Our pickers spend most of a shift walking to shelves. We want a low robotic drive unit that goes under a movable shelf pod, lifts it and carries it to the picker.

1. Volume: 50,000 units a year. This is a middle-priced product; cost matters, but a stopped unit blocks an aisle.
2. Payload: 567 kg, pod included.
3. Pods stand on four corner feet, with 800 mm clear between feet on every side. Their flat underside is 220 mm above the floor. The unit must drive under a pod from any side and turn on the spot there, within a circle of 1,100 mm.
4. It lifts the pod's feet at least 25 mm off the floor, in no more than 3 s.
5. It can hold a pod's heading while it turns beneath it, and can turn a full pod 1 m square by a quarter turn within 3 s.
6. It travels at 1.5 m/s with a full pod and stops within 2 m of a stop button being pressed. A button must be in reach at each end.
7. Floors are level concrete with humps and dips of up to 8 mm over the unit's length. The drive wheels must keep their grip, and the body must clear litter 10 mm high.
8. It finds its way by code labels on the floor and under the pods, and sees obstacles ahead.
9. It works 6 hours on a charge and recharges itself at floor stations built for 51.2 V packs.
10. Mass: 160 kg at most.
11. Liquid dripping from a pod must not stop it.
12. If the unit dies under a pod, staff must be able to set the pod down and free the wheels from outside.
13. One technician changes the battery on site with hand tools, without taking the lift apart.

## Design

**What 220 mm of headroom and 567 kg ask for**

With about 50 kg of lifted mechanism the lift raises 617 kg, or 6.05 kN. With an allowance of 140 kg for the whole unit, 707 kg moves. I set the height at 197.7 mm, which leaves 22 mm under a pod. The stroke must therefore be at least 22 + 25 = 47 mm. The inner corners of the pod's feet lie 800/√2 = 566 mm from its centre, so both ends of the body are arcs of 490 mm about the turning centre. The body is 700 mm wide.

**Keeping the drive wheels down**

A rigid chassis on two drive wheels and a caster at each end can hang its drive wheels over an 8 mm dip. Sprung drive wheels are the usual cure, but a laden stop needs about 950 N at the floor. At a friction of 0.5 that is 1.9 kN of wheel load, held by springs at all times. The empty unit weighs only 1.37 kN, so it would rise off its casters.

Instead the chassis is two castings on a crosswise hinge under the axle. The front one carries both drive wheels and a caster, the rear one the second caster. Load then reaches the wheels in proportion to the pod. The lift stands 150 mm ahead of the axle and 205 mm behind it, with casters at 408 mm. With the pod up, the rear supports carry about 48% of it, so each caster takes 0.48 × 205/408 = 24%. That leaves the wheels 52% of 6.05 kN, or 3.1 kN. A dip of 8 mm folds the hinge by 2 × atan(8/408) = 2.2°; rubber buffers allow 3° and metal pads meet at 3.3°.

Two springs, 122 mm behind the hinge, keep the casters down. At about 175 N each they add 2 × 175 × 122/408 = 105 N to each caster. The price is wheel load: I estimate 420 N left on the pair when empty, and about 300 N in the deepest dip.

**Lifting through a hinged chassis**

A central screw would block the line of sight from the camera to the pod's label. A scissor with 355 mm arms, folded to 42 mm between pivots, lies at 7° and needs 6.05/tan 7° = 49 kN to start.

I use four cranks of 35 mm throw on two cross shafts, each standing on a pinned support 65 mm long. As the supports pivot at both ends, the hinge stays free. Two drag links hold the frame fore and aft. Crank and support start folded and end in line after 120°, which lifts 57 mm; at the top the load asks for almost no torque.

Tie links join the shafts. Their crank arms sit 111° from the lifting arms, so they swing from 30° to 150° to the link and never reach dead centre.

**The lift drive**

The frame rises at most 37 mm per radian, so the shaft needs 6.05 kN × 0.037 m = 224 N m before friction. A 500 W servo, a 125:1 right-angle reducer and a 36/15 gear pair give 360 N m rated and 450 peak. The reducer then sees 150 and 188 N m, against ratings of 160 and 250.

At peak the teeth push with 450/0.054/cos 20° = 8.9 kN, while the reducer's shaft may take 5 kN. The motor hanger therefore carries the pinion's outer end in a needle bearing. Both gears are case-hardened 16MnCr5. Two pins in the large gear land on the hanger 1.5° past each end of travel.

**Wheel modules**

Rolling resistance, at 2%, is 139 N, or 5 N m a wheel. Ramping at 20 N m a wheel gives 526 N, which leaves 0.55 m/s². Each module holds a 450 W frameless motor, a 15:1 planetary set, a spring-applied brake and an encoder, for 18 N m rated and 40 peak. At 215 rpm the 152 mm wheel runs at 1.7 m/s.

The housing's nose reaches into the hub, so the outer bearing is only 11.5 mm from the tyre's middle. With 2 kN on the wheel that bearing takes 2.8 kN. A 6205, rated at 14 kN, lasts (14/2.8)³ = 125 million turns, about 60,000 km. The tyre is polyurethane, moulded on a ductile-iron hub that sits on a 1:10 cone.

**Turning the pod**

The middle must stay open for the upward camera, so the table runs on a slewing ring 404 mm across with inner teeth. A 400 W servo drives it at 167:1, for 100 N m and 90° a second. A full pod 1 m square has 567 × 2/12 = 95 kg m². At 100 N m a quarter turn takes 2√(1.57 × 95/100) = 2.4 s. Nothing on the table is wired, so there is no slip ring.

**Castings, forgings and mouldings for 50,000 a year**

- Chassis halves, drive housings, hangers and table plate are A356 from metal moulds, then milled and bored.
- The lift frame has 11 mm between its seats and needs stiffness, so it is ductile iron, cast in sand.
- Cranks and links are forged C45; shafts are 42CrMo4.
- The end shields, bearing plates and caps of the motors are die cast in A380.
- Covers are PC-ABS with a 3.5 mm wall, panels PC. All are drafted. The rear cover's opening is set back 5 mm, because 3° of hinge travel brings it about 8 mm nearer the table.

**Power, stopping and rescue**

A 51.2 V, 20 Ah pack lies across the rear casting and charges through two copper shoes underneath. Over 6 hours it allows 1,024/6 = 171 W on average.

A stop button makes the motors brake at 1.3 m/s², with up to 36 N m a wheel; 1.5 s later relays remove power and set the brakes. The rear face has a key switch with a tow position, and a 48 V inlet that can lower a pod with a dead battery.

**Cables and drips**

Harnesses cross the hinge in slack bows and reach the lift in free loops. Four gutters under the slot round the table shield the electronics and hold the cables off the turning skirt.

**Assembly and service**

The castings, already on their casters, are joined first. Springs, wheel modules and electronics follow, then the complete lift on a hoist, the battery, panels, gutters, table and covers. For a battery change the lift is raised, the rear cover and two brackets come off, and the pack is lifted and slid out sideways: twelve screws and three plugs. A wheel comes off from outside. A whole drive module goes in from above, so changing one means hoisting out the lift. That is the price of the low height; as a stopped unit blocks an aisle, the buyer has still to be asked about it.

**Check against the brief**

The changes asked for under 6, 12 and 13 are still missing from the model below; it can't be released before all are done.

1. Volume: processes suit it. Price: not costed.
2. Payload: met on torque, 224 N m plus friction against 360 rated. Tooth life is the weak spot. I estimate 1,420 MPa on the flanks under a full pod, near the 1,500 that the case bears endlessly, and 1,730 at rated torque. Tooth life has to be worked out, then tested; if short, the 24 mm gear must be wider. The strength of frame, cranks and castings is still to be worked out.
3. Passing and turning: met; 197.7 mm high, about 702 wide, turning circle about 982 over the stop buttons.
4. Lift: met on a level floor; 34 mm under the feet, in 1.7 s plus short ramps. With an 8 mm hump under one foot about 26 mm is left there, less any tilt of the unit. Whether 25 mm stays has to be worked out; if not, the cranks need more throw.
5. Quarter turn: met by calculation, 2.4 s before friction, 2.8 s if that takes 50 N m. Heading: the table turns endlessly at up to 90° a second, so the unit must turn no faster beneath it; to be tested.
6. Speed: met, 1.7 m/s. Laden stop: 947 N on 707 kg gives 1.1 m. I estimate that the hinge folds at 2.1 m/s², so braking must stay below that. Where the tyres grip, the same 947 N would slow a pod of less than 947/2.1 − 140 = 311 kg harder, and could pitch it. The drive therefore holds every stop to 1.3 m/s², whatever the pod weighs; from full speed that takes 1.7²/(2 × 1.3) = 1.1 m and 1.3 s. Missed on a loss of power: the spring brakes then bite at once with 37.5 N m a wheel and can pitch such a light pod, so a gentler bite has to be worked out. An empty unit may grip for only 1 m/s², which takes 1.5 m. To be tested. There is a button at each end, about 90 mm in from the edge of a pod 1 m square: reach to be tested.
7. Floor: hinge travel met. Litter: met only on new, unloaded tyres, with 14 mm on the level and 10.5 in the deepest dip, where the charging shoes come lowest and the drain boss between them keeps 10.7. Shoes 8 mm thick and a boss level with the underside would come down to 9.5 and 9.7 mm, so the shoes are 7 mm thick and the boss ends 1 mm higher. That puts the shoes' faces 16 mm above a level floor; whether the floor stations' contacts reach so high must be checked. The 0.5 mm to spare has to cover the squash and wear of the tyres: to be tested under a full pod, and if it can't, shoes and boss must rise further. Grip when empty: to be tested.
8. Labels and obstacles: cameras fitted above, below and ahead; to be tested.
9. Six hours: not shown. A full pod at 1.5 m/s takes 139 × 1.5 = 208 W at the floor alone, so the buyer must say how long units drive laden; then to be tested against the 171 W average. Floor charging: provided, if the stations' contacts reach the shoes.
10. Mass: about 140 kg by estimate; to be weighed.
11. Drips: to be tested, also on the upward camera, which lies open below the table's hole and may need a window.
12. Rescue: provided for a dead battery, but only from the rear end. Missed if the servo drive or the lift motor fails, as nothing else lowers the pod. The lift motor needs a hand drive that holds the pod when let go, and the brakes a direct 24 V feed that opens the lift's only while this drive is engaged, or the pod would drop. Both must be within reach from outside; their place and cost have to be worked out.
13. Battery: met while the pack can raise the lift. Missed if the pack is dead: a 48 V supply at the inlet must first raise the lift, and that is no hand tool. The hand drive asked for under 12 must do it too.

design.py (build123d, millimetres) builds the pieces and their assembly, and ends with product, the parts list, where each made piece names the folder of its shop programs. Its other words: bodies: what moves as one, the first standing still; joins: how the copies of a body hold; joints: a tree, each at 0 in the pose drawn; stops: copies that meet at the end of a range; loops: pins that close a linkage; couples: gears, screws, belts and cables; rolls: how it runs on the floor; springs: their two ends; order: each copy with the way it comes from, and how far; show: about six seconds of the product at work; along: threaded on before the wire is fixed; carries: the load of its use; yearly: how many are made in a year; spec: the ratings, loads, sizes and flows of such a product; drives: what moves each axis; tools: tool points with their payload; harnesses: wires and cables with their ends, holds and runs, cut to length. Part 1 of 5:

FILE: design.py
"""Low pod-lifting drive unit: two driven wheels, a hinged cast chassis, a crank lift and a turntable. The front is +y."""
import math
from functools import cache

from build123d import *


SIDES = (-1, 1)  # left, right
FRONT, REAR = 1, -1
DRAFT = 2  # castings
SHUT_OFF = 3  # the lean of faces that run on where two mould halves meet

# Body
HEIGHT = 197.7
END_R, HALF_W, CORNER_R = 490, 350, 45  # both ends are arcs about the turning centre
WALL_LEAN, SHOULDER_LEAN, EDGE_R = 1.5, 28, 5
UNDER_Z, FLOOR_Z, RIM_T = 14, 24, 10
SEAM_Z, WHEEL_SEAM_Z, NOSE_SEAM_Z = 68, 78, 88
WHEEL_SEAM_Y, NOSE_SEAM_X = (113, 150), 150
SHOULDER_Z, CROWN_Z, CROWN_FLAT_R, CROWN_FALL = 173, 196, 323, 2.8
ARCH_R, WELL_X = 81, 300
ARCH_CORE_X = (313, 337)  # a pocket behind the tyre cores out each wheel arch's foot
DATA_PLATE, DATA_PLATE_AT = (50, 18, 0.5), (296, 47)  # on the left flank of the front base

# Covers
COVER_T, COVER_GAP, UNDERLAP = 3.5, 9.4, 10
COVER_ROUND = COVER_T / 2  # where two walls meet
OPENING_R, OPENING_LIP_Z, OPENING_BEVEL = 307, 180, (5, 15)  # the bevel's width and slope
OPENING_SHIFT = {FRONT: 0, REAR: 5}  # room for the rear cover to swing toward the table
COVER_SCREWS = {FRONT: (52, 343), REAR: (150, 300)}
COVER_SEAT_Z, SCREW_WELL_D, SLEEVE_D = 147, 13, 9
SIDE_SCREW_Y, SIDE_SCREW_Z = -250, 79
SCALLOPS = {FRONT: ([(82, 300), (262, 190), (284, 208), (208, 378), (112, 448), (76, 452)], [4, 4, 4, 240, 60, 14], 336, 7),
            REAR: ([(84, 428), (160, 368), (256, 364), (252, 384), (172, 430), (84, 452)], [8, 30, 4, 6, 300, 10], 400, 11)}  # outline, corners, run-out radius, fall
SUNKEN, SUNKEN_Z = [(250, 100), (320, 168), (320, 338), (296, 362), (184, 362), (176, 290), (135, 235)], 185
SUNKEN_WELLS, SUNKEN_WELL_DEPTH = [((255, 218), 24), ((264, 280), 13)], 6  # place and diameter
SUNKEN_PIP_D = 13  # stands in the larger well
PLAQUE, PLAQUE_DEPTH = [(-300, 140), (-320, 150), (-320, 336), (-296, 356), (-182, 356), (-180, 276), (-250, 216)], 1.2
ARROW, SIDE_ARROW = [(0, 313), (13, 331), (-13, 331)], [(313, 19), (329, 11), (329, 27)]
VENT_R, VENT_W, VENT_ANGLES, SCOOP_Y, SCOOP_DEPTH = 114, 4, (15, 48), 162, 1.8
FLARE, FLARE_H = [(60, 70), (146, 70), (104, 99), (60, 99)], 1  # the flank swells to its lower edge beside a wheel
LABEL_Y, LABEL_Z = (172, 312), (103, 163)
COVER_RIBS = (-49, -30, -18, 18, 30, 49)

# Panels: x to the right as seen from outside, y up, z outward from the end's arc
PANEL_ANGLE, PANEL_T, PANEL_GAP, PANEL_DEPTH = 27, 3, 0.6, 20
PANEL = ([(-108, 88), (-92, 67), (96, 67), (87, 181)], [4.5, 20, 1.5, 30])
PANEL_ROUND, PANEL_CORNER = PANEL_T / 2, 6  # inside radius of a tray, and the least corner of its outline that this runs round
PANEL_FEET, PANEL_FOOT_Z, PANEL_FOOT_IN = (-60, 82), 70, 35
BACKING_X, BACKING_Z, BACKING_IN = 62, (148, 166), {-1: 10.3, 1: 23.4}  # ribs of the covers behind the number and the control panel
NOSE_FEET, NOSE_FOOT_Z, NOSE_FOOT_IN = (-21, 21), 90, 25
LAMPS, LAMP_Z, LAMP_D = (5, 29, 53), 96, 16
GAUGE_X, GAUGE = -27, (18, 11, 0.8)  # a sunk field beside the lamps
STOP_AT, STOP_D = (58, 128), 33
STOP_TRAVEL, STOP_L = 3, 24
LAMP_BOARD, LAMP_BOARD_IN, LAMP_SCREW_X = (92, 28), 31, 41
STRIP = [(-35, 430), (35, 430), (38.5, 500), (-38.5, 500)]
STATUS_W, STATUS_IN = 62, 21
DIAL_Z, DIAL_D, LOCK_D = 155, 34, 9
KEY_D, KEY_FLATS, KEY_L, KEY_NUT_IN = 19, 17.2, 47, 2.13  # a key switch for the usual double-D hole of 19
PORTS, PORT_Z, PORT_FRAME = [(7, 14, 11), (-9, 9, 6)], 128, (62, 24, 125)  # service inlet and infrared window
INLET_IN, INLET_EAR, INLET_T = 13, 11, 2
BEZEL, BEZEL_DEPTH = ([(-56, 60), (56, 60), (53, 162), (-53, 162)], [4, 4, 12, 12]), 9
BEZEL_TAB = ([(-7.6, 150), (7.6, 150), (7, 171), (-7, 171)], [0, 0, 2, 2])
BEZEL_PIP = ([(-8, 90), (8, 90), (5, 99), (-5, 99)], [0, 0, 4, 4])
DEPTH_EYES, DEPTH_EYE_Z = (-28, 0, 28), 132

# Casters
CASTER_X, CASTER_Y = 65, 408
CASTER_WHEEL_D, CASTER_WHEEL_W, CASTER_TRAIL = 75, 27, 22
CASTER_WELL_R, CASTER_SEAT_Z, TOWER_Z, STEM_HOLE, STEM_TOP = 68, 98, 110, 20.5, 140
CASTER_NOTCH = (62, 5, 4)  # in the rear edge of the front well: width, reach behind it, depth
SENSOR_SCREWS = [(-18, 412), (18, 412)]

# Chassis hinge and its springs
HINGE_Z, HINGE_D, HINGE_SWING = 36, 16, 3
ARM_X, ARM_W, ARM_EYE_W, ARM_EYE_Y, ARM_TIP, ARM_TOP = 116, 28, 27, -24, 44, 55
TUNNEL_W, TUNNEL_Y, TUNNEL_Z, KNUCKLE_X, KNUCKLE_Z = 30, (-18, 52), 62, (82, 150), 76
HINGE_PIN_X, HINGE_PIN_L, HINGE_SET_X = 88, 60, 140
HINGE_PIN_D, HINGE_PIN_NOSE, HINGE_PIN_THREAD = 15.96, (0.8, 2), 10  # e7: 0.02 to 0.11 of play in bushes ISO 3547 in H7, with a lead-in that spares their lining
SPLIT_Y, SPLIT_GAP = -82, 7
BUFFERS_Y, BUFFER_D, BUFFER_H = (-66, 24), 16, 3
HINGE_STOPS_Y, HINGE_STOP, HINGE_STOP_ANGLE = (-50, 39), (8, 3.5), 3.3  # metal pads in front of the buffers: places, half sizes
SPRING_AT, BRACKET_ANGLE, BRACKET_HOLES = (168, -122), 31, (0, 64, 106)
BRACKET_W, BRACKET_T, BRACKET_Z = 28, 6, 86
BRACKET_PAD = [(146, -77), (146, -58), (122, -20), (102, -20), (102, -40), (124, -77)]
SPRING_D, SPRING_WIRE, SPRING_Z, SPRING_FITTED, SPRING_FREE, PRELOAD_M = 26, 3.5, 32, 44, 52.5, 6
TRAY_X, TRAY_Y, TRAY_Z, TRAY_T = 95, -158, 26, 8
POCKET, POCKET_Z, POCKET_RIB = (48, 36), 66, (12, 4)
TRAY_BOSS_Y, TRAY_BOSS_D, TRAY_DRAIN_D = -97, 26, 12
RECESS_DEPTH = 2.5
RECESSES = {FRONT: [((209, 243, -95, -60), [0, 0, 12, 12]), ((282, 303, -53, 53), [4, 0, 0, 4])], REAR: [((143, 177, -106, -80), [4, 4, 0, 0])]}  # in the underside: extent and corners
SHOE_X, SHOE_Y, SHOE, SHOE_RAMP, SHOE_SCREW, INSULATOR_T = 72, -117, (15, 48, 7), 30, 14, 3
SHOE_SLEEVE_D, SHOE_HOLE = 8, 11.5

# Wheel modules: z runs outward along the axle from the middle of the robot
WHEEL_D, TREAD_X, RIM_D = 152, (306, 346), 136
AXLE_Z = WHEEL_D / 2
HUB_X, HUB_D, HUB_WEB_X = (323, 350), 43, (333, 343)
HUB_BORE, HUB_SEAT_X, HUB_TAPER, HUB_WASHER_T = 20, 342, 1 / 10, 3  # the small end of the cone, under the washer
WHEEL_CAP_SCREW_R, TREAD_GROOVES, HUB_RIBS = 48, 48, 12
WHEEL_MARK_AT, WHEEL_MARK_R = (41, 130), 9  # a sunk triangle: its radius and angle on the cap, and its size
DRIVE_W, DRIVE_CORNER, DRIVE_X = 100, 8, (190, 292)
NOSE_D, NOSE_ROOT, NOSE_END = 68, 294, 331
DRIVE_BOLTS_X, DRIVE_DOWEL_X, DRIVE_BOLT_Y, DRIVE_FOOT_T, DRIVE_FOOT_Y = (208, 264), 236, 67, 16, (52, 80)
STATOR_D, STATOR_X, GEARSET_D, GEARSET_X = 86, (198, 222), 82, (232, 270)
GEARSET_BOLT_R, CAP_BOLT_R, BRAKE_BOLT_R, ENCODER_BOLT_R = 35, 55, 37, 13
WHEEL_BEARINGS_X, SEAL_X, SHIELD_X, BRAKE_X, ENCODER_X, CAP_X = (277, 307), 324, 184, 169, 159, 154
LEAD_WAY_R, LEAD_WAY_D, GROMMET_D, ENCODER_PLUG_R = 38, 9, 12, 12
ROTOR_BEARING_X, SUN_BEARING_X, PLATE_SEAT_X = 186, 224.5, 227
STATOR_GRIP, PLATE_GRIP = 0.09, 0.05  # shrink fits; the stator keeps 0.03 in a housing 60 K warmer
BRAKE_D, BRAKE_DISC_D, BRAKE_DISC_X, BRAKE_SCREW_X = 84, 62, (178, 182.5), 164.5
FENDER_X, FENDER_T, FENDER_FOOT = (301, 342.5), 2.5, 7  # its lip ends so far above the axle
FENDER_NOTCH = (40, 4.5)  # where the covers lap
ENCODER_PILOT_R, ENCODER_MAGNET_X = 9, (161, 167)
WHEEL_RATIO = 15
DOWEL_D, DOWEL_L, DIAMOND_SHANK, DIAMOND_D, DIAMOND_LAND = 6, 12, 6.02, 5.98, 1  # the second pin of a pair is a diamond pin, which takes up 0.06 of their distance each way

# Lift
SADDLE_Y, SADDLE_Z = {FRONT: 150, REAR: -205}, 42  # the rear supports swing past the battery at any angle of the chassis hinge
ARM_ROOT_Y, ARM_RIB_Y = SADDLE_Y[REAR] + 24, SADDLE_Y[REAR] + 8  # an arm ends short of its support, and a rib leads on to the saddle
SUPPORT_X, SUPPORT_L, SUPPORT_T, SADDLE_SCREW = 116, 65, 15.5, 22
SADDLE_GROOVE = (SUPPORT_X - 32, SUPPORT_X + 32)
SHAFT_LEAD, SHAFT_Z, SHAFT_HEX, SHAFT_HEX_FIT, BACKLASH = 16, 84, 21, 20.96, 0.15
SHAFT_Y = {end: y + SHAFT_LEAD for end, y in SADDLE_Y.items()}
THROW, TIE_THROW, BELL_ANGLE, LIFT_SWING = 35, 42, 111, 120
CRANK_X, CRANK_T, LINK_T = 90, 18, 11.5
FORK_AT, FORK_GAP, FORK_CHEEK, FORK_SLOT_Z = (182, 310, 128), 16.5, 13, 102
DRAG_PIVOT = (172, 100)
HANGER_X, HANGER_T, HANGER_R, HANGER_BOLT, HANGER_BORE, BUSH_FLANGE_T, SHAFT_FLOAT = 44, 20, 24, 39, 28, 1.5, 0.3
LIFT_MODULE, LIFT_TEETH, LIFT_SHIFT, LIFT_GEAR_X, LIFT_GEAR_W, LIFT_PINION_W, LIFT_MOTOR_DROP = 3, (36, 15), 0.3, -42, 24, 48, 6
PINION_HUB = [(35.02, 0, 20), (39, 20, 22)]  # journal for the outboard bearing, and its shoulder
STOP_PIN_D, STOP_PIN_L, STOP_PIN_R, STOP_SEAT_ANGLE, OVERRUN = 12, 40, 38, 36, 1.5  # two pins in the lift gear land on the motor hanger so many degrees past each end
SWITCH_LEAD, SWITCH_BRACKET, SWITCH_BRACKET_X, SWITCH_BRACKET_HOLES = 2, (80, 30, 6, 20), 5, (12, 23)  # degrees before each end; legs, wall and width of the angle
INDEX_AT = (-58, -72)
LIFT_FACE_X, MOTOR_HANGER_T, MOTOR_BOLTS_X, MOTOR_BOLTS_Y = 6, 71, (-54, -4), (230, 270)  # the bolts straddle the mesh
REDUCER_PILOT, REDUCER_SHAFT, LIFT_BOLT_R, TABLE_BOLT_R, LIFT_SCREW_GRIP, TABLE_SCREW_Z = 50, 20, 38, 33, 16, 146.5
LIFT_REDUCER, LIFT_MOTOR_L, LIFT_MOTOR_X, LIFT_RATIO, LIFT_KEY_L = (90, 62, 70, 154), 140, 120, 125, 45  # the reducer: diameter and length of its last stage, diameter of the rest, whole length
MOTOR_W, MOTOR_LEADS = 60, (35, -30)  # both gearmotors have a 60 servo flange; where the leads leave, across and along
FRAME_Z, FRAME_WEB_Z, FRAME_R, FRAME_RIM_Z, SPINE = (140, 151), (142, 150), (178, 218), 163, (68, -246, 284)
TONGUE_X, TONGUE_RIBS, TONGUE_RIB_Z = -74, (-68, -29, 10), 168  # over the motor hanger

# Turntable
TABLE_R, GRIP_R, GRIP_T, GRIP_SEGMENTS, GRIP_FIRST = 300, 240, 3, 12, 24
DISC_R, DISC_Z, DISC_T, DISC_SCREW_R, DISC_SCREW_ANGLES = 237, 193.5, 3.5, 220, (53, 90, 127, 225, 315)
DISC_DISHED, DISC_DISH_D = (53, 127), 23  # two wells have dished mouths, the others a notch at the rim
DISC_SLOT_L = 7  # radial slots under the screws keep the disc centred however it shrinks
FUNNEL_R, FUNNEL_Z = (73, 58), 159
SKIRT_R, SKIRT_T, SKIRT_GAP, SKIRT_Z, SKIRT_SCREW_Z = 297, 1.5, 1, (141, 190), 179
SLEW_Z, SLEW_H, SLEW_STEP, SLEW_RACE_R, SLEW_R = 151, 24, 3, 178, 202
SLEW_BOLT_R, SLEW_BOLTS, TABLE_PILOT_H = (166, 191), 12, 1.6
TABLE_MODULE, TABLE_TEETH, TABLE_PINION_W, TABLE_RATIO = 2.5, (120, 18), 18, 25
TABLE_REDUCER, TABLE_MOTOR_L, TABLE_MOTOR_AT = (80, 20, 80, 72), 130, (-10, -32)  # the motor's axis: hypoid offset and height

# Supply and controls
BATTERY, BATTERY_AT, BATTERY_BOLT, BATTERY_FOOT = (580, 80, 106), (0, -290, 28), (303, 24), 12
BALLAST, BALLAST_Z = [(-22, -349), (-22, -436), (-100, -432), (-150, -396), (-222, -366), (-222, -349)], (16, 74)
BALLAST_BOLTS, BALLAST_SEAT_Z = [(-62, -400), (-116, -376)], 84
BALLAST_WEB_X, BALLAST_WEB_Z = -8, 72  # between the ballast's pocket and the caster's dome
COVER_POSTS_Y, COVER_BRACKET_W, COVER_BRACKET_T = (-352, -378), 26, 6
SERVO, SERVO_AT, SERVO_BOLT = (100, 140, 36), (-270, 250, 28), (56, 30)
COMPUTER, COMPUTER_AT, COMPUTER_BOLT = (92, 70, 30), (270, 148, 28), (53, 27)
MAIN_BOARD, MAIN_AT = (104, 110), (274, 266, 34)
POWER_BOARD, POWER_AT = (116, 108), (277, -168, 36)
CONTACTOR_AT, CONTACTOR_BOLT = (-276, -185, 28), 30
RESISTOR, RESISTOR_AT, RESISTOR_BOLT = (65, 27, 26), (-212, 378, 28), (18, 18.5)
ANTENNA_AT, ANTENNA_BOLT = (304, 196, 112), 20
GUARD_R, GUARD_Z, GUARD_T, GUARD_H, GUARD_OUTLET, GUARD_EAR_R = (278, 326), 125, 2.5, 8, 12, 272  # four gutters under the slot round the table
GUARD_ANGLES, GUARD_HALF, GUARD_SCREW = (32, 148, 212, 328), 13.5, (286, 11)  # their middles and half span in degrees; the screws' radius and angle
BOARD_T, BOARD_HOLE_IN = 1.6, 5
CAMERA_BOLT, CAMERA_PLUG = (57, 22), 36
JACK_L, CAMERA_JACK_L = 9, 14  # SMA jacks stand so far out; the longer brings its plug's nut out below the lift frame

# Tie mounts: x, y, seat height, and the way the bundle runs in degrees from +x
TIE_MOUNT_H = 7
FRONT_TIES = {"knuckle left": (-112, 44, 77, 90), "knuckle right": (112, 44, 77, 90), "trunk right": (52, 92, 50, 0), "trunk left": (-56, 92, 50, -8), "trunk table": (-68, 76, 74, -50),
              "fan left": (-176, 92, 50, -5), "fan table": (-176, 108, 50, -12), "fan right": (-176, 124, 50, -18),
              "floor camera": (40, 58, 72, 75), "signal in": (84, 110, 66, 15), "signal out": (140, 118, 56, 15), "fork": (212, 352, 60, 95), "bay": (186, 226, 56, 75),
              "over left": (-232, 92, 122, 90), "over right": (232, 92, 122, 90), "lift loop": (-110, 300, 62, 20), "switches": (210, 236, 66, 70),
              "nose 1": (196, 356, 96, 110), "nose 2": (178, 418, 96, 130), "nose 3": (90, 438, 100, 15), "nose 4": (48, 380, 108, 45), "nose 5": (-30, 362, 108, 0), "nose 6": (-160, 360, 108, 0)}
REAR_TIES = {"back left": (-232, -102, 122, 90), "back right": (232, -102, 122, 90), **{f"cross {k}": (x, -242, 27, 0) for k, x in enumerate((140, 40, -64, -180), 1)},
             "charge 1": (0, -210, 44, 60), "charge 2": (-74, -230, 44, 10), "charge 3": (-162, -230, 44, -10),
             "flank 1": (319, -233, 84, 100), "flank 2": (321, -326, 100, 55), "tail right": (268, -346, 100, 5),
             "tail middle": (110, -388, 134, 0), "tail left": (34, -378, 128, 10)}
FRAME_TIES = {"upper camera": (CAMERA_PLUG, -38, FRAME_Z[0], 90), "lift ends": (54, 66, FRAME_Z[0], 90)}
GUARD_TIES = {f"gutter {name}": (GUARD_EAR_R * math.cos(math.radians(a)), GUARD_EAR_R * math.sin(math.radians(a)), GUARD_Z, 90)
              for name, a in zip(("front right", "front left", "rear left", "rear right"), GUARD_ANGLES)}

# Worked out
LIFT_CENTRES = LIFT_MODULE * sum(LIFT_TEETH) / 2
LIFT_MOTOR_Y = SHAFT_Y[FRONT] + LIFT_CENTRES * math.cos(math.radians(LIFT_MOTOR_DROP))
LIFT_MOTOR_Z = SHAFT_Z - LIFT_CENTRES * math.sin(math.radians(LIFT_MOTOR_DROP))
PINION_Y = -TABLE_MODULE * (TABLE_TEETH[0] - TABLE_TEETH[1]) / 2
TIE_L = SHAFT_Y[FRONT] - SHAFT_Y[REAR]
DRAG_L = math.dist(FORK_AT[1:], DRAG_PIVOT)
SADDLE_REACH = math.hypot(SHAFT_LEAD, SHAFT_Z - SADDLE_Z)
CRANK_ANGLE = 180 + math.degrees(math.atan2(SHAFT_Z - SADDLE_Z, SHAFT_LEAD) - math.acos((SADDLE_REACH**2 + THROW**2 - SUPPORT_L**2) / (2 * SADDLE_REACH * THROW)))
STOP_PIN_ANGLES = (-STOP_SEAT_ANGLE - OVERRUN - LIFT_SWING, STOP_SEAT_ANGLE + OVERRUN)
SWITCH_ANGLE = STOP_PIN_ANGLES[1] + LIFT_SWING - SWITCH_LEAD + math.degrees(STOP_PIN_D / 2 / STOP_PIN_R)
SHOE_LUG_Z = TRAY_Z + TRAY_T + INSULATOR_T
DRIVE_SEAT_Z = AXLE_Z - DRIVE_FOOT_T / 2
TABLE_TOP, DECK_Z, TABLE_SEAT_Z = HEIGHT - GRIP_T, DISC_Z - DISC_T, SLEW_Z + SLEW_H + SLEW_STEP


# ---------------------------------------------------------------- features

def tan(degrees):
    return math.tan(math.radians(degrees))


def polar(r, degrees, centre=(0, 0)):
    return centre[0] + r * math.cos(math.radians(degrees)), centre[1] + r * math.sin(math.radians(degrees))


def circle_of(r, count, first=0, centre=(0, 0)):
    return [polar(r, first + k * 360 / count, centre) for k in range(count)]


def corners(x0, x1, y0, y1):
    return [(x0, y0), (x1, y0), (x1, y1), (x0, y1)]


def around(dx, dy, centre=(0, 0)):
    return corners(centre[0] - dx, centre[0] + dx, centre[1] - dy, centre[1] + dy)


def sided(points, side):
    return [(side * x, y) for x, y in points]


def outline(points, radii=0, grow=0.0):
    """A polygon with rounded corners as a face, its edge moved outward by grow."""
    p = [Vector(*q) for q in points]
    radii = radii if isinstance(radii, (list, tuple)) else [radii] * len(p)
    if sum(a.cross(b).Z for a, b in zip(p, p[1:] + p[:1])) < 0:
        p, radii = p[::-1], radii[::-1]
    bends = []
    for before, corner, after, r in zip(p[-1:] + p[:-1], p, p[1:] + p[:1], radii):
        a, b = (corner - before).normalized(), (after - corner).normalized()
        turn = math.atan2(a.cross(b).Z, a.dot(b))
        out = Vector(a.Y + b.Y, -a.X - b.X).normalized()
        corner += out * (grow / math.cos(turn / 2))
        r = max(r + math.copysign(1, turn) * grow, 0.3) if r else 0
        leg, bulge = r * abs(math.tan(turn / 2)), math.copysign(r / math.cos(turn / 2) - r, turn)
        bends.append((corner - a * leg, corner - out * bulge, corner + b * leg))
    edges = []
    for bend, following in zip(bends, bends[1:] + bends[:1]):
        if (bend[2] - bend[0]).length > 1e-6:
            edges.append(Edge.make_three_point_arc(*bend))
        if (following[0] - bend[2]).length > 1e-6:
            edges.append(Edge.make_line(bend[2], following[0]))
    return Face(Wire(edges))


def pad(points, radii, root, tip, draft=DRAFT, grow=0.0):
    """A drafted extrusion along z: the outline holds at its tip and widens toward its root."""
    if not draft:
        return Solid.extrude(Pos(0, 0, root) * outline(points, radii, grow), (0, 0, tip - root))
    return Solid.make_loft([(Pos(0, 0, z) * outline(points, radii, grow + abs(z - tip) * tan(draft))).outer_wire() for z in sorted((root, tip))], ruled=True)


def dished(solid, r):
    """Rounds the edges of a solid's lowest face."""
    return solid.fillet(r, solid.edges().group_by(Axis.Z)[0])


def rib(a, b, t, root, tip, draft=DRAFT):
    way = math.degrees(math.atan2(b[1] - a[1], b[0] - a[0]))
    return pad([polar(t / 2, way - 90, a), polar(t / 2, way - 90, b), polar(t / 2, way + 90, b), polar(t / 2, way + 90, a)], 0, root, tip, draft)


def section(profile, radii=0):
    """The half section (radius, z) of a round piece."""
    return Plane.XZ * outline(profile, radii)


def ring(profile, radii=0):
    return Solid.revolve(section(profile, radii), 360, Axis.Z)


def boss(at, d, root, tip, draft=DRAFT):
    return Pos(at[0], at[1]) * ring([(0, root), (d / 2 + abs(tip - root) * tan(draft), root), (d / 2, tip), (0, tip)])


def rod(d, a, b):
    way = Vector(b) - Vector(a)
    return Solid.make_cylinder(d / 2, way.length, Plane(a, z_dir=way))


def rods(d, places, z0, z1):
    return [rod(d, (x, y, z0), (x, y, z1)) for x, y in places]


def block(x0, x1, y0, y1, z0, z1):
    return Solid.make_box(abs(x1 - x0), abs(y1 - y0), abs(z1 - z0), Plane((min(x0, x1), min(y0, y1), min(z0, z1))))


def across(profile, x0, x1, radii=0):
    """A side profile (y, z) drawn along x."""
    return Solid.extrude(Plane.YZ.offset(x0) * outline(profile, radii), (x1 - x0, 0, 0))


PITCH = {3: 0.5, 4: 0.7, 5: 0.8, 6: 1, 8: 1.25, 10: 1.5, 12: 1.75, 20: 2.5}
CLEAR = {3: 3.4, 4: 4.5, 5: 5.5, 6: 6.6, 8: 9, 10: 11}


def tapped(m, at, depth, way=(0, 0, -1)):
    """A blind thread, with its tap drill three pitches deeper."""
    core, deep = (m - PITCH[m]) / 2, depth + 3 * PITCH[m]
    return Plane(at, z_dir=way) * ring([(0, 0), (m / 2, 0), (m / 2, depth), (core, depth), (core, deep), (0, deep + core * tan(20))])


def hexagon(flats, first=0):
    return circle_of(flats / math.sqrt(3), 6, first)


def gear_outline(module, teeth, backlash=BACKLASH, addendum=1.0, dedendum=1.25, shift=0.0):
    """Involute spur teeth of 20 degrees, the first on +x."""
    pitch = module * teeth / 2
    base, tip, root = pitch * math.cos(math.radians(20)), pitch + (addendum + shift) * module, pitch - (dedendum - shift) * module
    involute = lambda r: math.degrees(math.tan(a := math.acos(min(base / r, 1))) - a)
    half = lambda r: 90 / teeth + math.degrees((shift * module * tan(20) - backlash / 2) / pitch) + involute(pitch) - involute(r)
    start = max(base, root)
    radii, edges = [start + (tip - start) * (k / 4) ** 1.5 for k in range(5)], []
    for k in range(teeth):
        mid = k * 360 / teeth
        up, down = ([Vector(polar(r, mid + s * half(r))) for r in radii] for s in SIDES)
        edges += [Edge.make_spline(up), Edge.make_three_point_arc(up[-1], polar(tip, mid), down[-1]), Edge.make_spline(down[::-1])]
        if root < base:
            edges += [Edge.make_line(polar(root, mid + s * half(root)), polar(base, mid + s * half(root))) for s in SIDES]
        edges.append(Edge.make_three_point_arc(polar(root, mid + half(root)), polar(root, mid + 180 / teeth), polar(root, mid + 360 / teeth - half(root))))
    return Face(Wire(edges))


# ---------------------------------------------------------------- the skin; its features are drawn for the +y end

def turned_to(end):
    return Rot(0, 0, 0 if end == FRONT else 180)


def facing(angle):
    """Where a panel sits on an end's arc: 0 is the middle of the rear, 180 that of the front."""
    return Rot(0, 0, angle) * Pos(0, -END_R, 0) * Rot(90, 0, 0)


def plan(inset, z):
    """The body's outline at height z."""
    centre = (HALF_W - CORNER_R, math.sqrt((END_R - CORNER_R) ** 2 - (HALF_W - CORNER_R) ** 2))
    angle = math.degrees(math.atan2(centre[1], centre[0]))
    right = [polar(CORNER_R - inset, a, centre) for a in (0, angle / 2, angle)]
    half = right + [(0, END_R - inset)] + sided(right[::-1], -1)
    edges = []
    for end in (FRONT, REAR):
        p = [(end * x, end * y, z) for x, y in half]
        edges += [Edge.make_three_point_arc(*p[k:k + 3]) for k in (0, 2, 4)] + [Edge.make_line(p[6], (p[6][0], -p[6][1], z))]
    return Wire(edges)


def wall_inset(z):
    return (min(z, SHOULDER_Z) - SEAM_Z) * tan(WALL_LEAN) + max(z - SHOULDER_Z, 0) * tan(SHOULDER_LEAN)


def crown_z(r):
    return CROWN_Z - max(r - CROWN_FLAT_R, 0) * tan(CROWN_FALL)


def crown(depth):
    return Rot(0, 0, -90) * ring([(0, 0), (520, 0), *[(r, crown_z(r) - depth) for r in (520, CROWN_FLAT_R, 0)]])


@cache
def skin(depth, splay=0.0):
    """All that lies deeper than depth under the covers' smooth outside: wall, shoulder and crown. splay: a further lean of the wall."""
    drop = depth * tan(SHOULDER_LEAN / 2)
    walls = Solid.make_loft([plan(wall_inset(z) + depth - max(SHOULDER_Z - z, 0) * tan(splay), z - drop) for z in (50, SHOULDER_Z, 205)], ruled=True)
    body = (walls & crown(depth)).solid()
    top = [f for f in body.faces() if f.normal_at().Z > 0.9]
    shoulder = [f for f in body.faces() if 0.3 < f.normal_at().Z < 0.6]
    return body.fillet(max(EDGE_R - depth, 1.5), [e for f in shoulder for e in f.edges() if any(e.is_same(k) for t in top for k in t.edges())])


def panel_block(side, grow=0.0, back=-40, radii=PANEL[1]):
    """A corner panel's outline, drawn through the wall."""
    return pad(sided(PANEL[0], side), radii, 6, back, 2, grow + (back + 4) * tan(2))


def panel_openings(grow=0.0):
    return [facing(180 + side * PANEL_ANGLE) * panel_block(side, grow) for side in SIDES]


def strip_block(grow=0.0):
    return pad(STRIP, 6, 40, CROWN_Z + 4, WALL_LEAN, grow)


def bezel_block(grow=0.0, back=-30):
    return pad(*BEZEL, 6, back, 2, grow + back * tan(2))


def bezel_tab(grow=0.0, back=-10):
    return pad(*BEZEL_TAB, 6, back, 2, grow + back * tan(2))


def hollows(end, depth):
    """What is sunk into a cover's top, grown by depth."""
    points, radii, run_out, fall = SCALLOPS[end]
    above = Rot(0, 0, -90) * ring([*[(r, crown_z(run_out) - (r - run_out) * tan(fall) - depth) for r in (250, 520)], (520, 240), (250, 240)])
    tools = [pad(sided(points, side), radii, 200, 168, 12, depth - 3) & above for side in SIDES]
    x, y = COVER_SCREWS[end]
    tools += [boss((side * x, y), SCREW_WELL_D + 1.6 * depth, 200, COVER_SEAT_Z + COVER_T - depth, 1) for side in SIDES]
    if end == REAR:
        tools.append(dished(pad(SUNKEN, 8, 200, SUNKEN_Z - depth, 15, 0.7 * depth - 2), COVER_ROUND + depth))
        floor = SUNKEN_Z - SUNKEN_WELL_DEPTH - depth
        pip = boss(SUNKEN_WELLS[0][0], SUNKEN_PIP_D - 1.6 * depth, floor - 1, SUNKEN_Z - 1 - depth, 3)
        tools += [boss(at, d + 1.6 * depth, 200, floor, 3).cut(pip) for at, d in SUNKEN_WELLS]
    return tools


def opening(end, grow, bottom):
    return Pos(0, OPENING_SHIFT[end]) * Rot(0, 0, -90) * boss((0, 0), 2 * (OPENING_R + grow + (bottom - OPENING_LIP_Z) * tan(2)), 205, bottom, 2)


def opening_bevel(end):
    width, slope = OPENING_BEVEL
    low, high = [(OPENING_R + width + dr, CROWN_Z + dr * tan(slope)) for dr in (-7, 7)]
    return Pos(0, OPENING_SHIFT[end]) * Rot(0, 0, -90) * ring([low, high, (low[0], high[1])])


def behind(y, lean):
    """All behind a cross plane that passes y at the crown and leans by lean degrees."""
    return across([(-600, 0), (y + CROWN_Z * tan(lean), 0), (y - 50 * tan(lean), CROWN_Z + 50), (-600, CROWN_Z + 50)], -600, 600)


@cache
def cover_body(end, depth):
    """A cover's outer shape less depth. The front cover steps in to lap under the rear one."""
    body = skin(depth)
    if end == FRONT:
        step = behind(COVER_GAP / 2 + depth, -1).cut(skin(COVER_T + 1.2 + 0.8 * depth))
        body = body.cut(step)
    return body.cut(*hollows(end, depth)).cut(behind(-60, 0))


def cover_room(end):
    """A cover's hollow, rounded where the opening's lip and the screw wells meet the crown."""
    room, (x, y) = cover_body(end, COVER_T).cut(opening(end, 3, OPENING_LIP_Z)).solid(), COVER_SCREWS[end]
    under_crown = lambda p: abs(p.Z + COVER_T - crown_z(math.hypot(p.X, p.Y))) < 0.01
    at_root = lambda p: math.hypot(p.X, p.Y - OPENING_SHIFT[end]) < OPENING_R + COVER_T or math.hypot(abs(p.X) - x, p.Y - y) < SCREW_WELL_D
    return room.fillet(COVER_ROUND, [edge for edge in room.edges() if under_crown(edge @ 0.5) and at_root(edge @ 0.5)])


def under_nose(rise):
    """All below the raised seam in the middle of an end."""
    return pad(corners(-NOSE_SEAM_X, NOSE_SEAM_X, 400, 700), 0, 0, NOSE_SEAM_Z + rise, SHUT_OFF)


def cover_trims(end, grow=0.0):
    """What is cut from a cover's lower edge and its inner end, grown by grow."""
    near, far = WHEEL_SEAM_Y
    seam = [(-600, -100), (600, -100), (600, SEAM_Z), (far, SEAM_Z), (near, WHEEL_SEAM_Z), (-600, WHEEL_SEAM_Z)]
    lip_room = pad(corners(-OPENING_R - 5, OPENING_R + 5, -70, COVER_GAP / 2 + 0.4), 0, 150, 200, SHUT_OFF, grow)
    return [across([(y, z + grow) for y, z in seam], -600, 600, [0, 0, 0, 40, 40, 0]),
            under_nose(grow),
            rod(2 * (ARCH_R + grow), (-600, 0, AXLE_Z), (600, 0, AXLE_Z)),
            behind((-UNDERLAP if end == FRONT else COVER_GAP / 2) + grow, SHUT_OFF),
            *panel_openings(grow),
            *([facing(180) * bezel_block(grow), facing(180) * bezel_tab(grow), lip_room] if end == FRONT else [strip_block(grow)])]


def vent(side, x0=HALF_W - 12):
    """The curved slot beside a wheel arch."""
    first, last = VENT_ANGLES
    at = lambda r, a: Vector(side * x0, *polar(r, a, (0, AXLE_Z)))
    end = math.degrees(VENT_W / 2 / VENT_R)
    inner, outer = VENT_R - VENT_W / 2, VENT_R + VENT_W / 2
    edges = [Edge.make_three_point_arc(at(r, first), at(r, (first + last) / 2), at(r, last)) for r in (inner, outer)]
    edges += [Edge.make_three_point_arc(at(inner, a), at(VENT_R, a + past), at(outer, a)) for a, past in ((first, -end), (last, end))]
    return Solid.extrude(Face(Wire(edges)), (side * 20, 0, 0))


def flank(side, depth, y=0.0, ramp=0.0):
    """All outside a plane that lies depth under a cover's flank at y, and comes up by ramp a millimetre of y."""
    plane = Plane((side * (HALF_W - depth), y, SEAM_Z), z_dir=(side, -ramp, tan(WALL_LEAN)))
    return plane * block(-600, 600, -600, 600, 0, 30)


def scoop(side):
    """The shallow ramp that leads into a vent."""
    low, high = (AXLE_Z + VENT_R * math.sin(math.radians(a)) + dz for a, dz in zip(VENT_ANGLES, (-4, 4)))
    field = across([(60, low), (SCOOP_Y, low), (SCOOP_Y - 24, high), (60, high)], side * 330, side * 360)
    return (field & flank(side, SCOOP_DEPTH, 75, SCOOP_DEPTH / 80)).cut(rod(2 * VENT_R - VENT_W - 2, (-600, 0, AXLE_Z), (600, 0, AXLE_Z)))


def flare(side):
    (_, low), (_, high) = FLARE[0], FLARE[-1]
    x = HALF_W - wall_inset(high)
    wedge = Solid.extrude(section(sided([(x - 2, low), (HALF_W + FLARE_H, low), (x + 0.1, high), (x - 2, high)], side)), (0, 200, 0))
    return wedge & across(FLARE, side * 330, side * 360, [0, 0, 30, 0])


def backing(side):
    """A rib that comes down behind the top of a corner panel and takes a blow on it."""
    (tip, notch), face, x = BACKING_Z, END_R - BACKING_IN[side], -side * BACKING_X
    room = across([(face - 1.5, tip - 1), (END_R + 5, tip - 1), (END_R + 5, notch), (face, notch)], x - 5, x + 5)
    return Rot(0, 0, side * PANEL_ANGLE) * rib((x, END_R), (x, face - 20), 1.3, 200, tip, 0.6).cut(room)


@cache
def cover(end):
    x, y = COVER_SCREWS[end]
    with BuildPart() as part:
        add(cover_body(end, 0))
        add(cover_room(end), mode=Mode.SUBTRACT)
        add([rib(polar(OPENING_R + 1.5, 90 + a, (0, OPENING_SHIFT[end])), polar(END_R, 90 + a), 1.6, 200, 174, 0.6) & cover_body(end, COVER_T / 2) for a in COVER_RIBS])
        add([flare(side) for side in SIDES])
        add(opening(end, 0, 160), mode=Mode.SUBTRACT)
        for trim in cover_trims(end):
            add(trim, mode=Mode.SUBTRACT)
        add([backing(side) & cover_body(end, COVER_T / 2) for side in SIDES])
        add(rods(SLEEVE_D, [(-x, y), (x, y)], COVER_SEAT_Z - 1, COVER_SEAT_Z + 5), mode=Mode.SUBTRACT)
        arrows = [ARROW] + ([sided(SIDE_ARROW, side) for side in SIDES] if end == FRONT else [])
        add([(Pos(0, OPENING_SHIFT[end]) * pad(arrow, 2, 200, 192, 5)).cut(crown(0.6)) for arrow in arrows], mode=Mode.SUBTRACT)
        add(opening_bevel(end), mode=Mode.SUBTRACT)
        for side in SIDES:
            add(scoop(side), mode=Mode.SUBTRACT)
            add(vent(side), mode=Mode.SUBTRACT)
            if end == FRONT:  # seat of the number label
                add(across(corners(*LABEL_Y, *LABEL_Z), side * 330, side * 360, 3) & flank(side, 0.5), mode=Mode.SUBTRACT)
            else:  # side screw in its recess
                add(across(around(5.5, 7, (-SIDE_SCREW_Y, SIDE_SCREW_Z + 1.5)), side * (HALF_W - 1.8), side * 360, 5.4), mode=Mode.SUBTRACT)
                add(rod(CLEAR[4], (side * 340, -SIDE_SCREW_Y, SIDE_SCREW_Z), (side * 360, -SIDE_SCREW_Y, SIDE_SCREW_Z)), mode=Mode.SUBTRACT)
        if end == REAR:
            add(pad(PLAQUE, [4, 6, 20, 20, 10, 10, 200], 200, 180, 3).cut(crown(PLAQUE_DEPTH)), mode=Mode.SUBTRACT)
    return part.part


def make_front_cover():
    return cover(FRONT)


def make_rear_cover():
    return cover(REAR)


@cache
def nose(depth):
    """The skin of an end, in a panel's coordinates."""
    return facing(180).inverse() * skin(depth)


def feet(places, y, screw_in):
    """Slotted feet on a panel's back, which screw down on posts of the base."""
    back = -screw_in - 7
    tabs = [pad(corners(x - 8, x + 8, y + 0.1, y + PANEL_T - 0.1), 0, 0, back, 0.55) & nose(2) for x in places]
    slots = [Plane.XZ.offset(-y - 8) * pad([(x - 2.25, 2.3 - screw_in), (x + 2.25, 2.3 - screw_in), (x + 2.6, back - 1), (x - 2.6, back - 1)], [2.2, 2.2, 0, 0], 0, 12, 0) for x in places]
    return [tab.cut(slot) for tab, slot in zip(tabs, slots)]


def make_number_panel():
    with BuildPart() as part:
        add(panel_block(-1, -PANEL_GAP) & nose(0.2))
        add(nose(0.2 + PANEL_T), mode=Mode.SUBTRACT)
        add(feet([-x for x in PANEL_FEET], PANEL_FOOT_Z, PANEL_FOOT_IN))
    return part.part


LAMP_SCREWS = [(LAMPS[1] + side * LAMP_SCREW_X, LAMP_Z) for side in SIDES]


def eased(radii):
    return [max(r, PANEL_CORNER) for r in radii]


def mitred(radii):
    return [r if r >= PANEL_CORNER else 0 for r in radii]


def panel_recess(grow=0.0):
    return dished(panel_block(1, grow - PANEL_GAP - PANEL_T, -PANEL_DEPTH - grow, eased(PANEL[1])), PANEL_ROUND + grow)


def make_control_panel():
    back = -PANEL_DEPTH - PANEL_T
    with BuildPart() as part:
        add(panel_block(1, -PANEL_GAP) & nose(0.2))
        add(dished(panel_block(1, -PANEL_GAP, back, mitred(PANEL[1])), PANEL_ROUND + PANEL_T), mode=Mode.INTERSECT)
        add(feet(PANEL_FEET, PANEL_FOOT_Z, PANEL_FOOT_IN))
        add(panel_recess(), mode=Mode.SUBTRACT)
        add([boss(at, 6, back + 1, -LAMP_BOARD_IN, 1) for at in LAMP_SCREWS])
        add([boss(at, 2.2, -LAMP_BOARD_IN, back + 0.8, 0.6) for at in LAMP_SCREWS], mode=Mode.SUBTRACT)
        add(rods(LAMP_D + 0.2, [(x, LAMP_Z) for x in LAMPS], back, -PANEL_DEPTH), mode=Mode.SUBTRACT)
        add(pad(around(GAUGE[0] / 2, GAUGE[1] / 2, (GAUGE_X, LAMP_Z)), 2, 1 - PANEL_DEPTH, -PANEL_DEPTH - GAUGE[2], 10), mode=Mode.SUBTRACT)
        add(rods(16.2, [STOP_AT], back, -PANEL_DEPTH), mode=Mode.SUBTRACT)  # IEC 60947-5-1 panel hole D16
    return part.part


def make_lamp_lens():
    """A domed cap whose flange lies behind the panel, on z = 0."""
    r = LAMP_D / 2
    with BuildPart() as part:
        revolve(section([(r - 1.4, -1.5), (r + 2, -1.5), (r + 2, 0), (r, 0), (r - 0.1, 5), (0, 6), (0, 4.5), (r - 1.6, 3.6)], [0, 0, 0, 0, 1.5, 0, 0, 0.6]), Axis.Z)
    return part.part


def status_block(grow=0.0):
    return Plane.XZ.offset(-210) * pad([(-STATUS_W / 2 - 0.6, -70), (STATUS_W / 2 + 0.6, -70), (STATUS_W / 2, -STATUS_IN), (-STATUS_W / 2, -STATUS_IN)], [0, 0, 4, 4], 0, 40, 0, grow)


@cache
def strip_shell():
    strip = facing(180).inverse() * strip_block(-PANEL_GAP)
    return (strip & nose(0.2)).cut(nose(0.2 + PANEL_T), block(-50, 50, 0, NOSE_SEAM_Z + PANEL_GAP, -80, 20))


INLET_SCREWS = [(PORTS[0][0], PORT_Z + up * INLET_EAR) for up in SIDES]


def make_rear_window():
    """Holds the key switch and the service inlet on the end face, where a hand reaches them under a pod."""
    w, h, y = PORT_FRAME
    with BuildPart() as part:
        add(strip_shell())
        add(status_block(), mode=Mode.SUBTRACT)
        add(feet(NOSE_FEET, NOSE_FOOT_Z, NOSE_FOOT_IN))
        add([tool.cut(nose(1.2)) for tool in (boss((0, DIAL_Z), DIAL_D - 2, 2, -6, 10), pad(around(w / 2, h / 2, (0, y)), 3, 2, -6, 10, -1))], mode=Mode.SUBTRACT)
        add(boss((0, DIAL_Z), KEY_D + 0.1, -8, 0, 1) & pad(around(KEY_FLATS / 2 + 0.05, KEY_D, (0, DIAL_Z)), 0, -8, 0, 1), mode=Mode.SUBTRACT)
        add([boss(at, 6, 0, -INLET_IN, 1) & nose(2) for at in INLET_SCREWS])
        add([boss(at, 2.2, -INLET_IN, -4.8, 0.6) for at in INLET_SCREWS], mode=Mode.SUBTRACT)
        add([pad(around(w / 2, h / 2, (x, PORT_Z)), 1.5, -8, 0, 1) for x, w, h in PORTS], mode=Mode.SUBTRACT)
    return part.part


def make_status_lens():
    with BuildPart() as part:
        add(strip_shell())
        add(status_block(-0.05), mode=Mode.INTERSECT)
    return part.part


BEZEL_FACE = [(x * 0.985 if y < NOSE_SEAM_Z else x, max(y, NOSE_SEAM_Z)) for x, y in BEZEL[0]]


def bezel_recess(grow=0.0):
    return dished(pad(BEZEL_FACE, eased(BEZEL[1]), 4, -BEZEL_DEPTH - grow, 3, grow - PANEL_T - 0.6), PANEL_ROUND + grow)


def bezel_tray(back, radii):
    return pad(BEZEL_FACE, radii, 4, back, 2, back * tan(2) - PANEL_GAP)


def make_front_bezel():
    back = -BEZEL_DEPTH - PANEL_T
    with BuildPart() as part:
        add(bezel_tray(2 * back, BEZEL[1]) & nose(0.2))
        add(dished(bezel_tray(back, mitred(BEZEL[1])), PANEL_ROUND + PANEL_T), mode=Mode.INTERSECT)
        add((bezel_tab(-PANEL_GAP) & nose(0.2)).cut(nose(0.2 + PANEL_T)))
        add(feet(NOSE_FEET, NOSE_FOOT_Z, NOSE_FOOT_IN))
        add(bezel_recess(), mode=Mode.SUBTRACT)
        add(pad(*BEZEL_PIP, -BEZEL_DEPTH - 1, 1 - BEZEL_DEPTH, 10))
        add(rods(13, [(x, DEPTH_EYE_Z) for x in DEPTH_EYES], back, -BEZEL_DEPTH), mode=Mode.SUBTRACT)
    return part.part


# ---------------------------------------------------------------- chassis; stock is what the foundry leaves on faces that are machined

def on_floor(place, x, screw_in):
    p = (place * Pos(x, 0, -screw_in)).position
    return p.X, p.Y


def panel_posts(end):
    middle = 180 if end == FRONT else 0
    corner = [(*on_floor(facing(middle + side * PANEL_ANGLE), side * x, PANEL_FOOT_IN), PANEL_FOOT_Z) for side in SIDES for x in PANEL_FEET]
    return corner + [(*on_floor(facing(middle), x, NOSE_FOOT_IN), NOSE_FOOT_Z) for x in NOSE_FEET]


def board_holes(size, centre=(0, 0)):
    return around(size[0] / 2 - BOARD_HOLE_IN, size[1] / 2 - BOARD_HOLE_IN, centre)

def bracket_hole(side, k):
    return polar(BRACKET_HOLES[k], 90 + side * BRACKET_ANGLE, (side * SPRING_AT[0], SPRING_AT[1]))


def unit_screws(at, bolt):
    return [(at[0] + side * bolt, *at[1:]) for side in SIDES]


GUARD_HOLES = [polar(GUARD_SCREW[0], side * GUARD_SCREW[1]) for side in SIDES]
GUARD_POSTS = [polar(GUARD_SCREW[0], angle + side * GUARD_SCREW[1]) for angle in GUARD_ANGLES for side in SIDES]


def posts(end):
    """Tapped posts of a base: x, y, top, thread, depth."""
    out = [(x, y, z, 4, 10) for x, y, z in panel_posts(end)] + [(x, end * y, TOWER_Z, 5, 10) for x, y in SENSOR_SCREWS]
    out += [(x, y, GUARD_Z, 4, 10) for x, y in GUARD_POSTS if end * y > 0]
    if end == FRONT:
        out += [(side * COVER_SCREWS[end][0], COVER_SCREWS[end][1], COVER_SEAT_Z, 6, 15) for side in SIDES]
        out += [(x, y, SERVO_AT[2], 5, 8.5) for x, y in around(*SERVO_BOLT, SERVO_AT) + around(*COMPUTER_BOLT, COMPUTER_AT)]
        out += [(*at, 4, 10) for at in unit_screws(ANTENNA_AT, ANTENNA_BOLT)] + [(x, y, RESISTOR_AT[2], 4, 8.5) for x, y in around(*RESISTOR_BOLT, RESISTOR_AT)]
        return out + [(x, y, MAIN_AT[2], 3, 8) for x, y in board_holes(MAIN_BOARD, MAIN_AT)]
    out += [(side * COVER_SCREWS[end][0], y, COVER_SEAT_Z - COVER_BRACKET_T, 6, 14) for side in SIDES for y in COVER_POSTS_Y]
    out += [(x, y, BATTERY_AT[2] + BATTERY_FOOT, 6, 14) for x, y in around(*BATTERY_BOLT, BATTERY_AT)]
    out += [(*at, 5, 8.5) for at in unit_screws(CONTACTOR_AT, CONTACTOR_BOLT)]
    return out + [(x, y, POWER_AT[2], 3, 8) for x, y in board_holes(POWER_BOARD, POWER_AT)]


def seat_threads(end):
    """Blind threads in the seats of a base: x, y, top, thread, depth."""
    out = [(side * SUPPORT_X + dx, SADDLE_Y[end], SADDLE_Z - 7, 6, 14.5) for side in SIDES for dx in (-SADDLE_SCREW, SADDLE_SCREW)]
    if end == FRONT:
        out += [(side * x, fore * DRIVE_BOLT_Y, DRIVE_SEAT_Z, 10, 22) for side in SIDES for x in DRIVE_BOLTS_X for fore in SIDES]
        out += [(*bracket_hole(side, k), BRACKET_Z, 8, 16) for side in SIDES for k in (1, 2)]
        out += [(x, y, POCKET_Z, 4, 8.5) for x, y in around(*CAMERA_BOLT)]
    return out


def drilled(d, at, depth, way=(0, 0, -1)):
    return Plane(at, z_dir=way) * ring([(0, 0), (d / 2, 0), (d / 2, depth), (0, depth + d / 2 * tan(31))])


def dowel_hole(at, way=(0, 0, -1)):
    """Reamed 6.5 deep for half of a dowel ISO 2338 6 x 12."""
    return Plane(at, z_dir=way) * ring([(0, 0), (3, 0), (3, 6.5), (2.9, 6.5), (2.9, 7.5), (0, 7.5 + 2.9 * tan(20))])


def tub(inset, z0, z1, draft=WALL_LEAN):
    return Solid.make_loft([plan(inset + (SEAM_Z - z) * tan(draft), z) for z in (z0, z1)], ruled=True)


def wheel_wells(grow=0.0):
    r = ARCH_R + grow
    profile = Face(Wire.make_circle(r, Plane((0, AXLE_Z, 0)))) + outline([(-200, 0), (0, 0), polar(r - 0.02, -3, (0, AXLE_Z)), (r + 6, 200), (-200, 200)])
    return [Solid.extrude(Plane.YZ * profile.face(), (side * 500, 0, 0)) & pad(sided(corners(WELL_X, 480, -250, 250), side), 0, 210, 0) for side in SIDES]


def above_rim(drop=0.0):
    near, far = WHEEL_SEAM_Y
    seam = [(-600, 300), (600, 300), (600, SEAM_Z), (far, SEAM_Z), (near, WHEEL_SEAM_Z), (-600, WHEEL_SEAM_Z)]
    return across([(y, z - drop) for y, z in seam], -600, 600, [0, 0, 0, 40, 40, 0]).cut(under_nose(-drop))


@cache
def base_shell(stock):
    """What both bases share: floor, rim with its lip for the cover, fenders and caster dome."""
    room = tub(RIM_T, FLOOR_Z, 100, DRAFT)
    dome = ring([(0, 20), (CASTER_WELL_R + 9, 20), (CASTER_WELL_R + 7.5, 60), (50, 105), (25, 105), (23 - 0.4 * stock, TOWER_Z + stock), (0, TOWER_Z + stock)], [0, 0, 30, 14, 0, 0, 0])
    out = math.degrees(math.atan2(CASTER_Y, -CASTER_X))
    webs = [rib(polar(CASTER_WELL_R + 9, out + side * 25), polar(CASTER_WELL_R + 12, out + side * 43), 13, 21, 58) for side in SIDES]  # in the wedges between dome and rim
    with BuildPart() as part:
        add(tub(0, UNDER_Z, NOSE_SEAM_Z + 4))
        fillet(part.edges().group_by(Axis.Z)[0], 2)
        add(room.fillet(5, room.edges().group_by(Axis.Z)[0]), mode=Mode.SUBTRACT)
        add(above_rim(), mode=Mode.SUBTRACT)
        add(panel_openings(), mode=Mode.SUBTRACT)
        add(across([(-600, 0), (SPLIT_Y - 0.5, 0), (SPLIT_Y + 3, 100), (-600, 100)], -400, 400), mode=Mode.SUBTRACT)
        add([pad(sided(corners(WELL_X + 5, HALF_W - 5.5, 50, 92), side), 4, 20, WHEEL_SEAM_Z - 1) for side in SIDES])
        add([pad(sided(corners(HALF_W - 7.6, HALF_W - 4.2, 170, 320), side), 1.5, SEAM_Z - 1, SEAM_Z + 4) for side in SIDES])
        add(wheel_wells(), mode=Mode.SUBTRACT)
        add([dished(pad(sided(corners(*ARCH_CORE_X, 40, ARCH_R - 3), side), 5, WHEEL_SEAM_Z, FLOOR_Z), 3) for side in SIDES], mode=Mode.SUBTRACT)
        add([Pos(-CASTER_X, CASTER_Y) * solid & tub(3, UNDER_Z, 130) for solid in (dome, *webs)])
    return part.part


def tray_boss():
    """Round the drain of the tray. It ends 1 above the underside, to clear litter in a dip."""
    r = TRAY_BOSS_D / 2
    return pad(corners(-r, r, TRAY_BOSS_Y - r, SPLIT_Y + 4), [r - 0.5, r - 0.5, 0, 0], TRAY_Z + 1, UNDER_Z + 1, 10)


def underside(end, stock=0.0):
    """The pockets that the lower mould half forms."""
    well = ring([(0, 10), (CASTER_WELL_R, 10), (CASTER_WELL_R - 1.6, 58), (42, CASTER_SEAT_Z), (34, CASTER_SEAT_Z), (32, CASTER_SEAT_Z - stock), (0, CASTER_SEAT_Z - stock)], [0, 0, 24, 8, 0, 0, 0])
    tools = [Pos(-end * CASTER_X, end * CASTER_Y) * well]
    tools += [pad(around(9, 22, (side * 146, end * 462)), 3, 10, UNDER_Z + RECESS_DEPTH, 20) for side in SIDES]  # grooves for the charger's guides
    tools += [pad(sided(corners(*extent), side), radii, 10, UNDER_Z + RECESS_DEPTH, 10) for extent, radii in RECESSES[end] for side in SIDES]
    if end == REAR:
        return tools + [pad(BALLAST, 8, 10, BALLAST_Z[1], DRAFT, 2)]
    tools.append(Pos(-CASTER_X, CASTER_Y - CASTER_WELL_R) * pad(corners(-CASTER_NOTCH[0] / 2, CASTER_NOTCH[0] / 2, -CASTER_NOTCH[1], 24), 4, 10, UNDER_Z + CASTER_NOTCH[2], 20))
    funnel, inside_ribs = (pad(around(*POCKET), 10, 10, POCKET_Z - 14, 37, 1 - less) for less in (0, POCKET_RIB[1]))
    ribs = rib((0, -80), (0, 80), POCKET_RIB[0], POCKET_Z, 8).cut(inside_ribs)
    tools += [funnel.cut(ribs), pad(around(*POCKET), 10, 40, POCKET_Z + 4), pad(corners(-TRAY_X - 4, TRAY_X + 4, TRAY_Y - 10, SPLIT_Y + 0.5), 0, 10, TRAY_Z, SHUT_OFF).cut(tray_boss()),
              boss((0, TRAY_BOSS_Y), TRAY_DRAIN_D, 10, TRAY_Z + TRAY_T)]
    for side in SIDES:
        x, wide, narrow = side * ARM_X, TUNNEL_W / 2 + 3, TUNNEL_W / 2 - 3
        half = [(wide, SPLIT_Y - 1), (wide, TUNNEL_Y[0] - 6), (narrow, TUNNEL_Y[0] + 6), (narrow, TUNNEL_Y[1] - 3)]
        tools.append(pad([(x + dx, y) for dx, y in half + sided(half[::-1], -1)], [0, 0, 0, 8, 8, 0, 0, 0], 10, TUNNEL_Z, SHUT_OFF))
    return tools


def faced(top):
    """Posts for panels and sensors are milled to height."""
    return SEAM_Z < top <= TOWER_Z


def standing(end, stock):
    """Posts and saddles."""
    ties = FRONT_TIES if end == FRONT else REAR_TIES
    out = [boss((x, y), 7 if m == 3 else 2 * m + 3, 20, z + (stock if faced(z) else 0), 1.5) for x, y, z, m, _ in posts(end)]
    out += [boss((x, y), 12, 20, z, 1.5) for x, y, z, _ in ties.values()]
    return out + [pad(around(31, 13, (side * SUPPORT_X, SADDLE_Y[end])), 5, 20, SADDLE_Z) for side in SIDES]
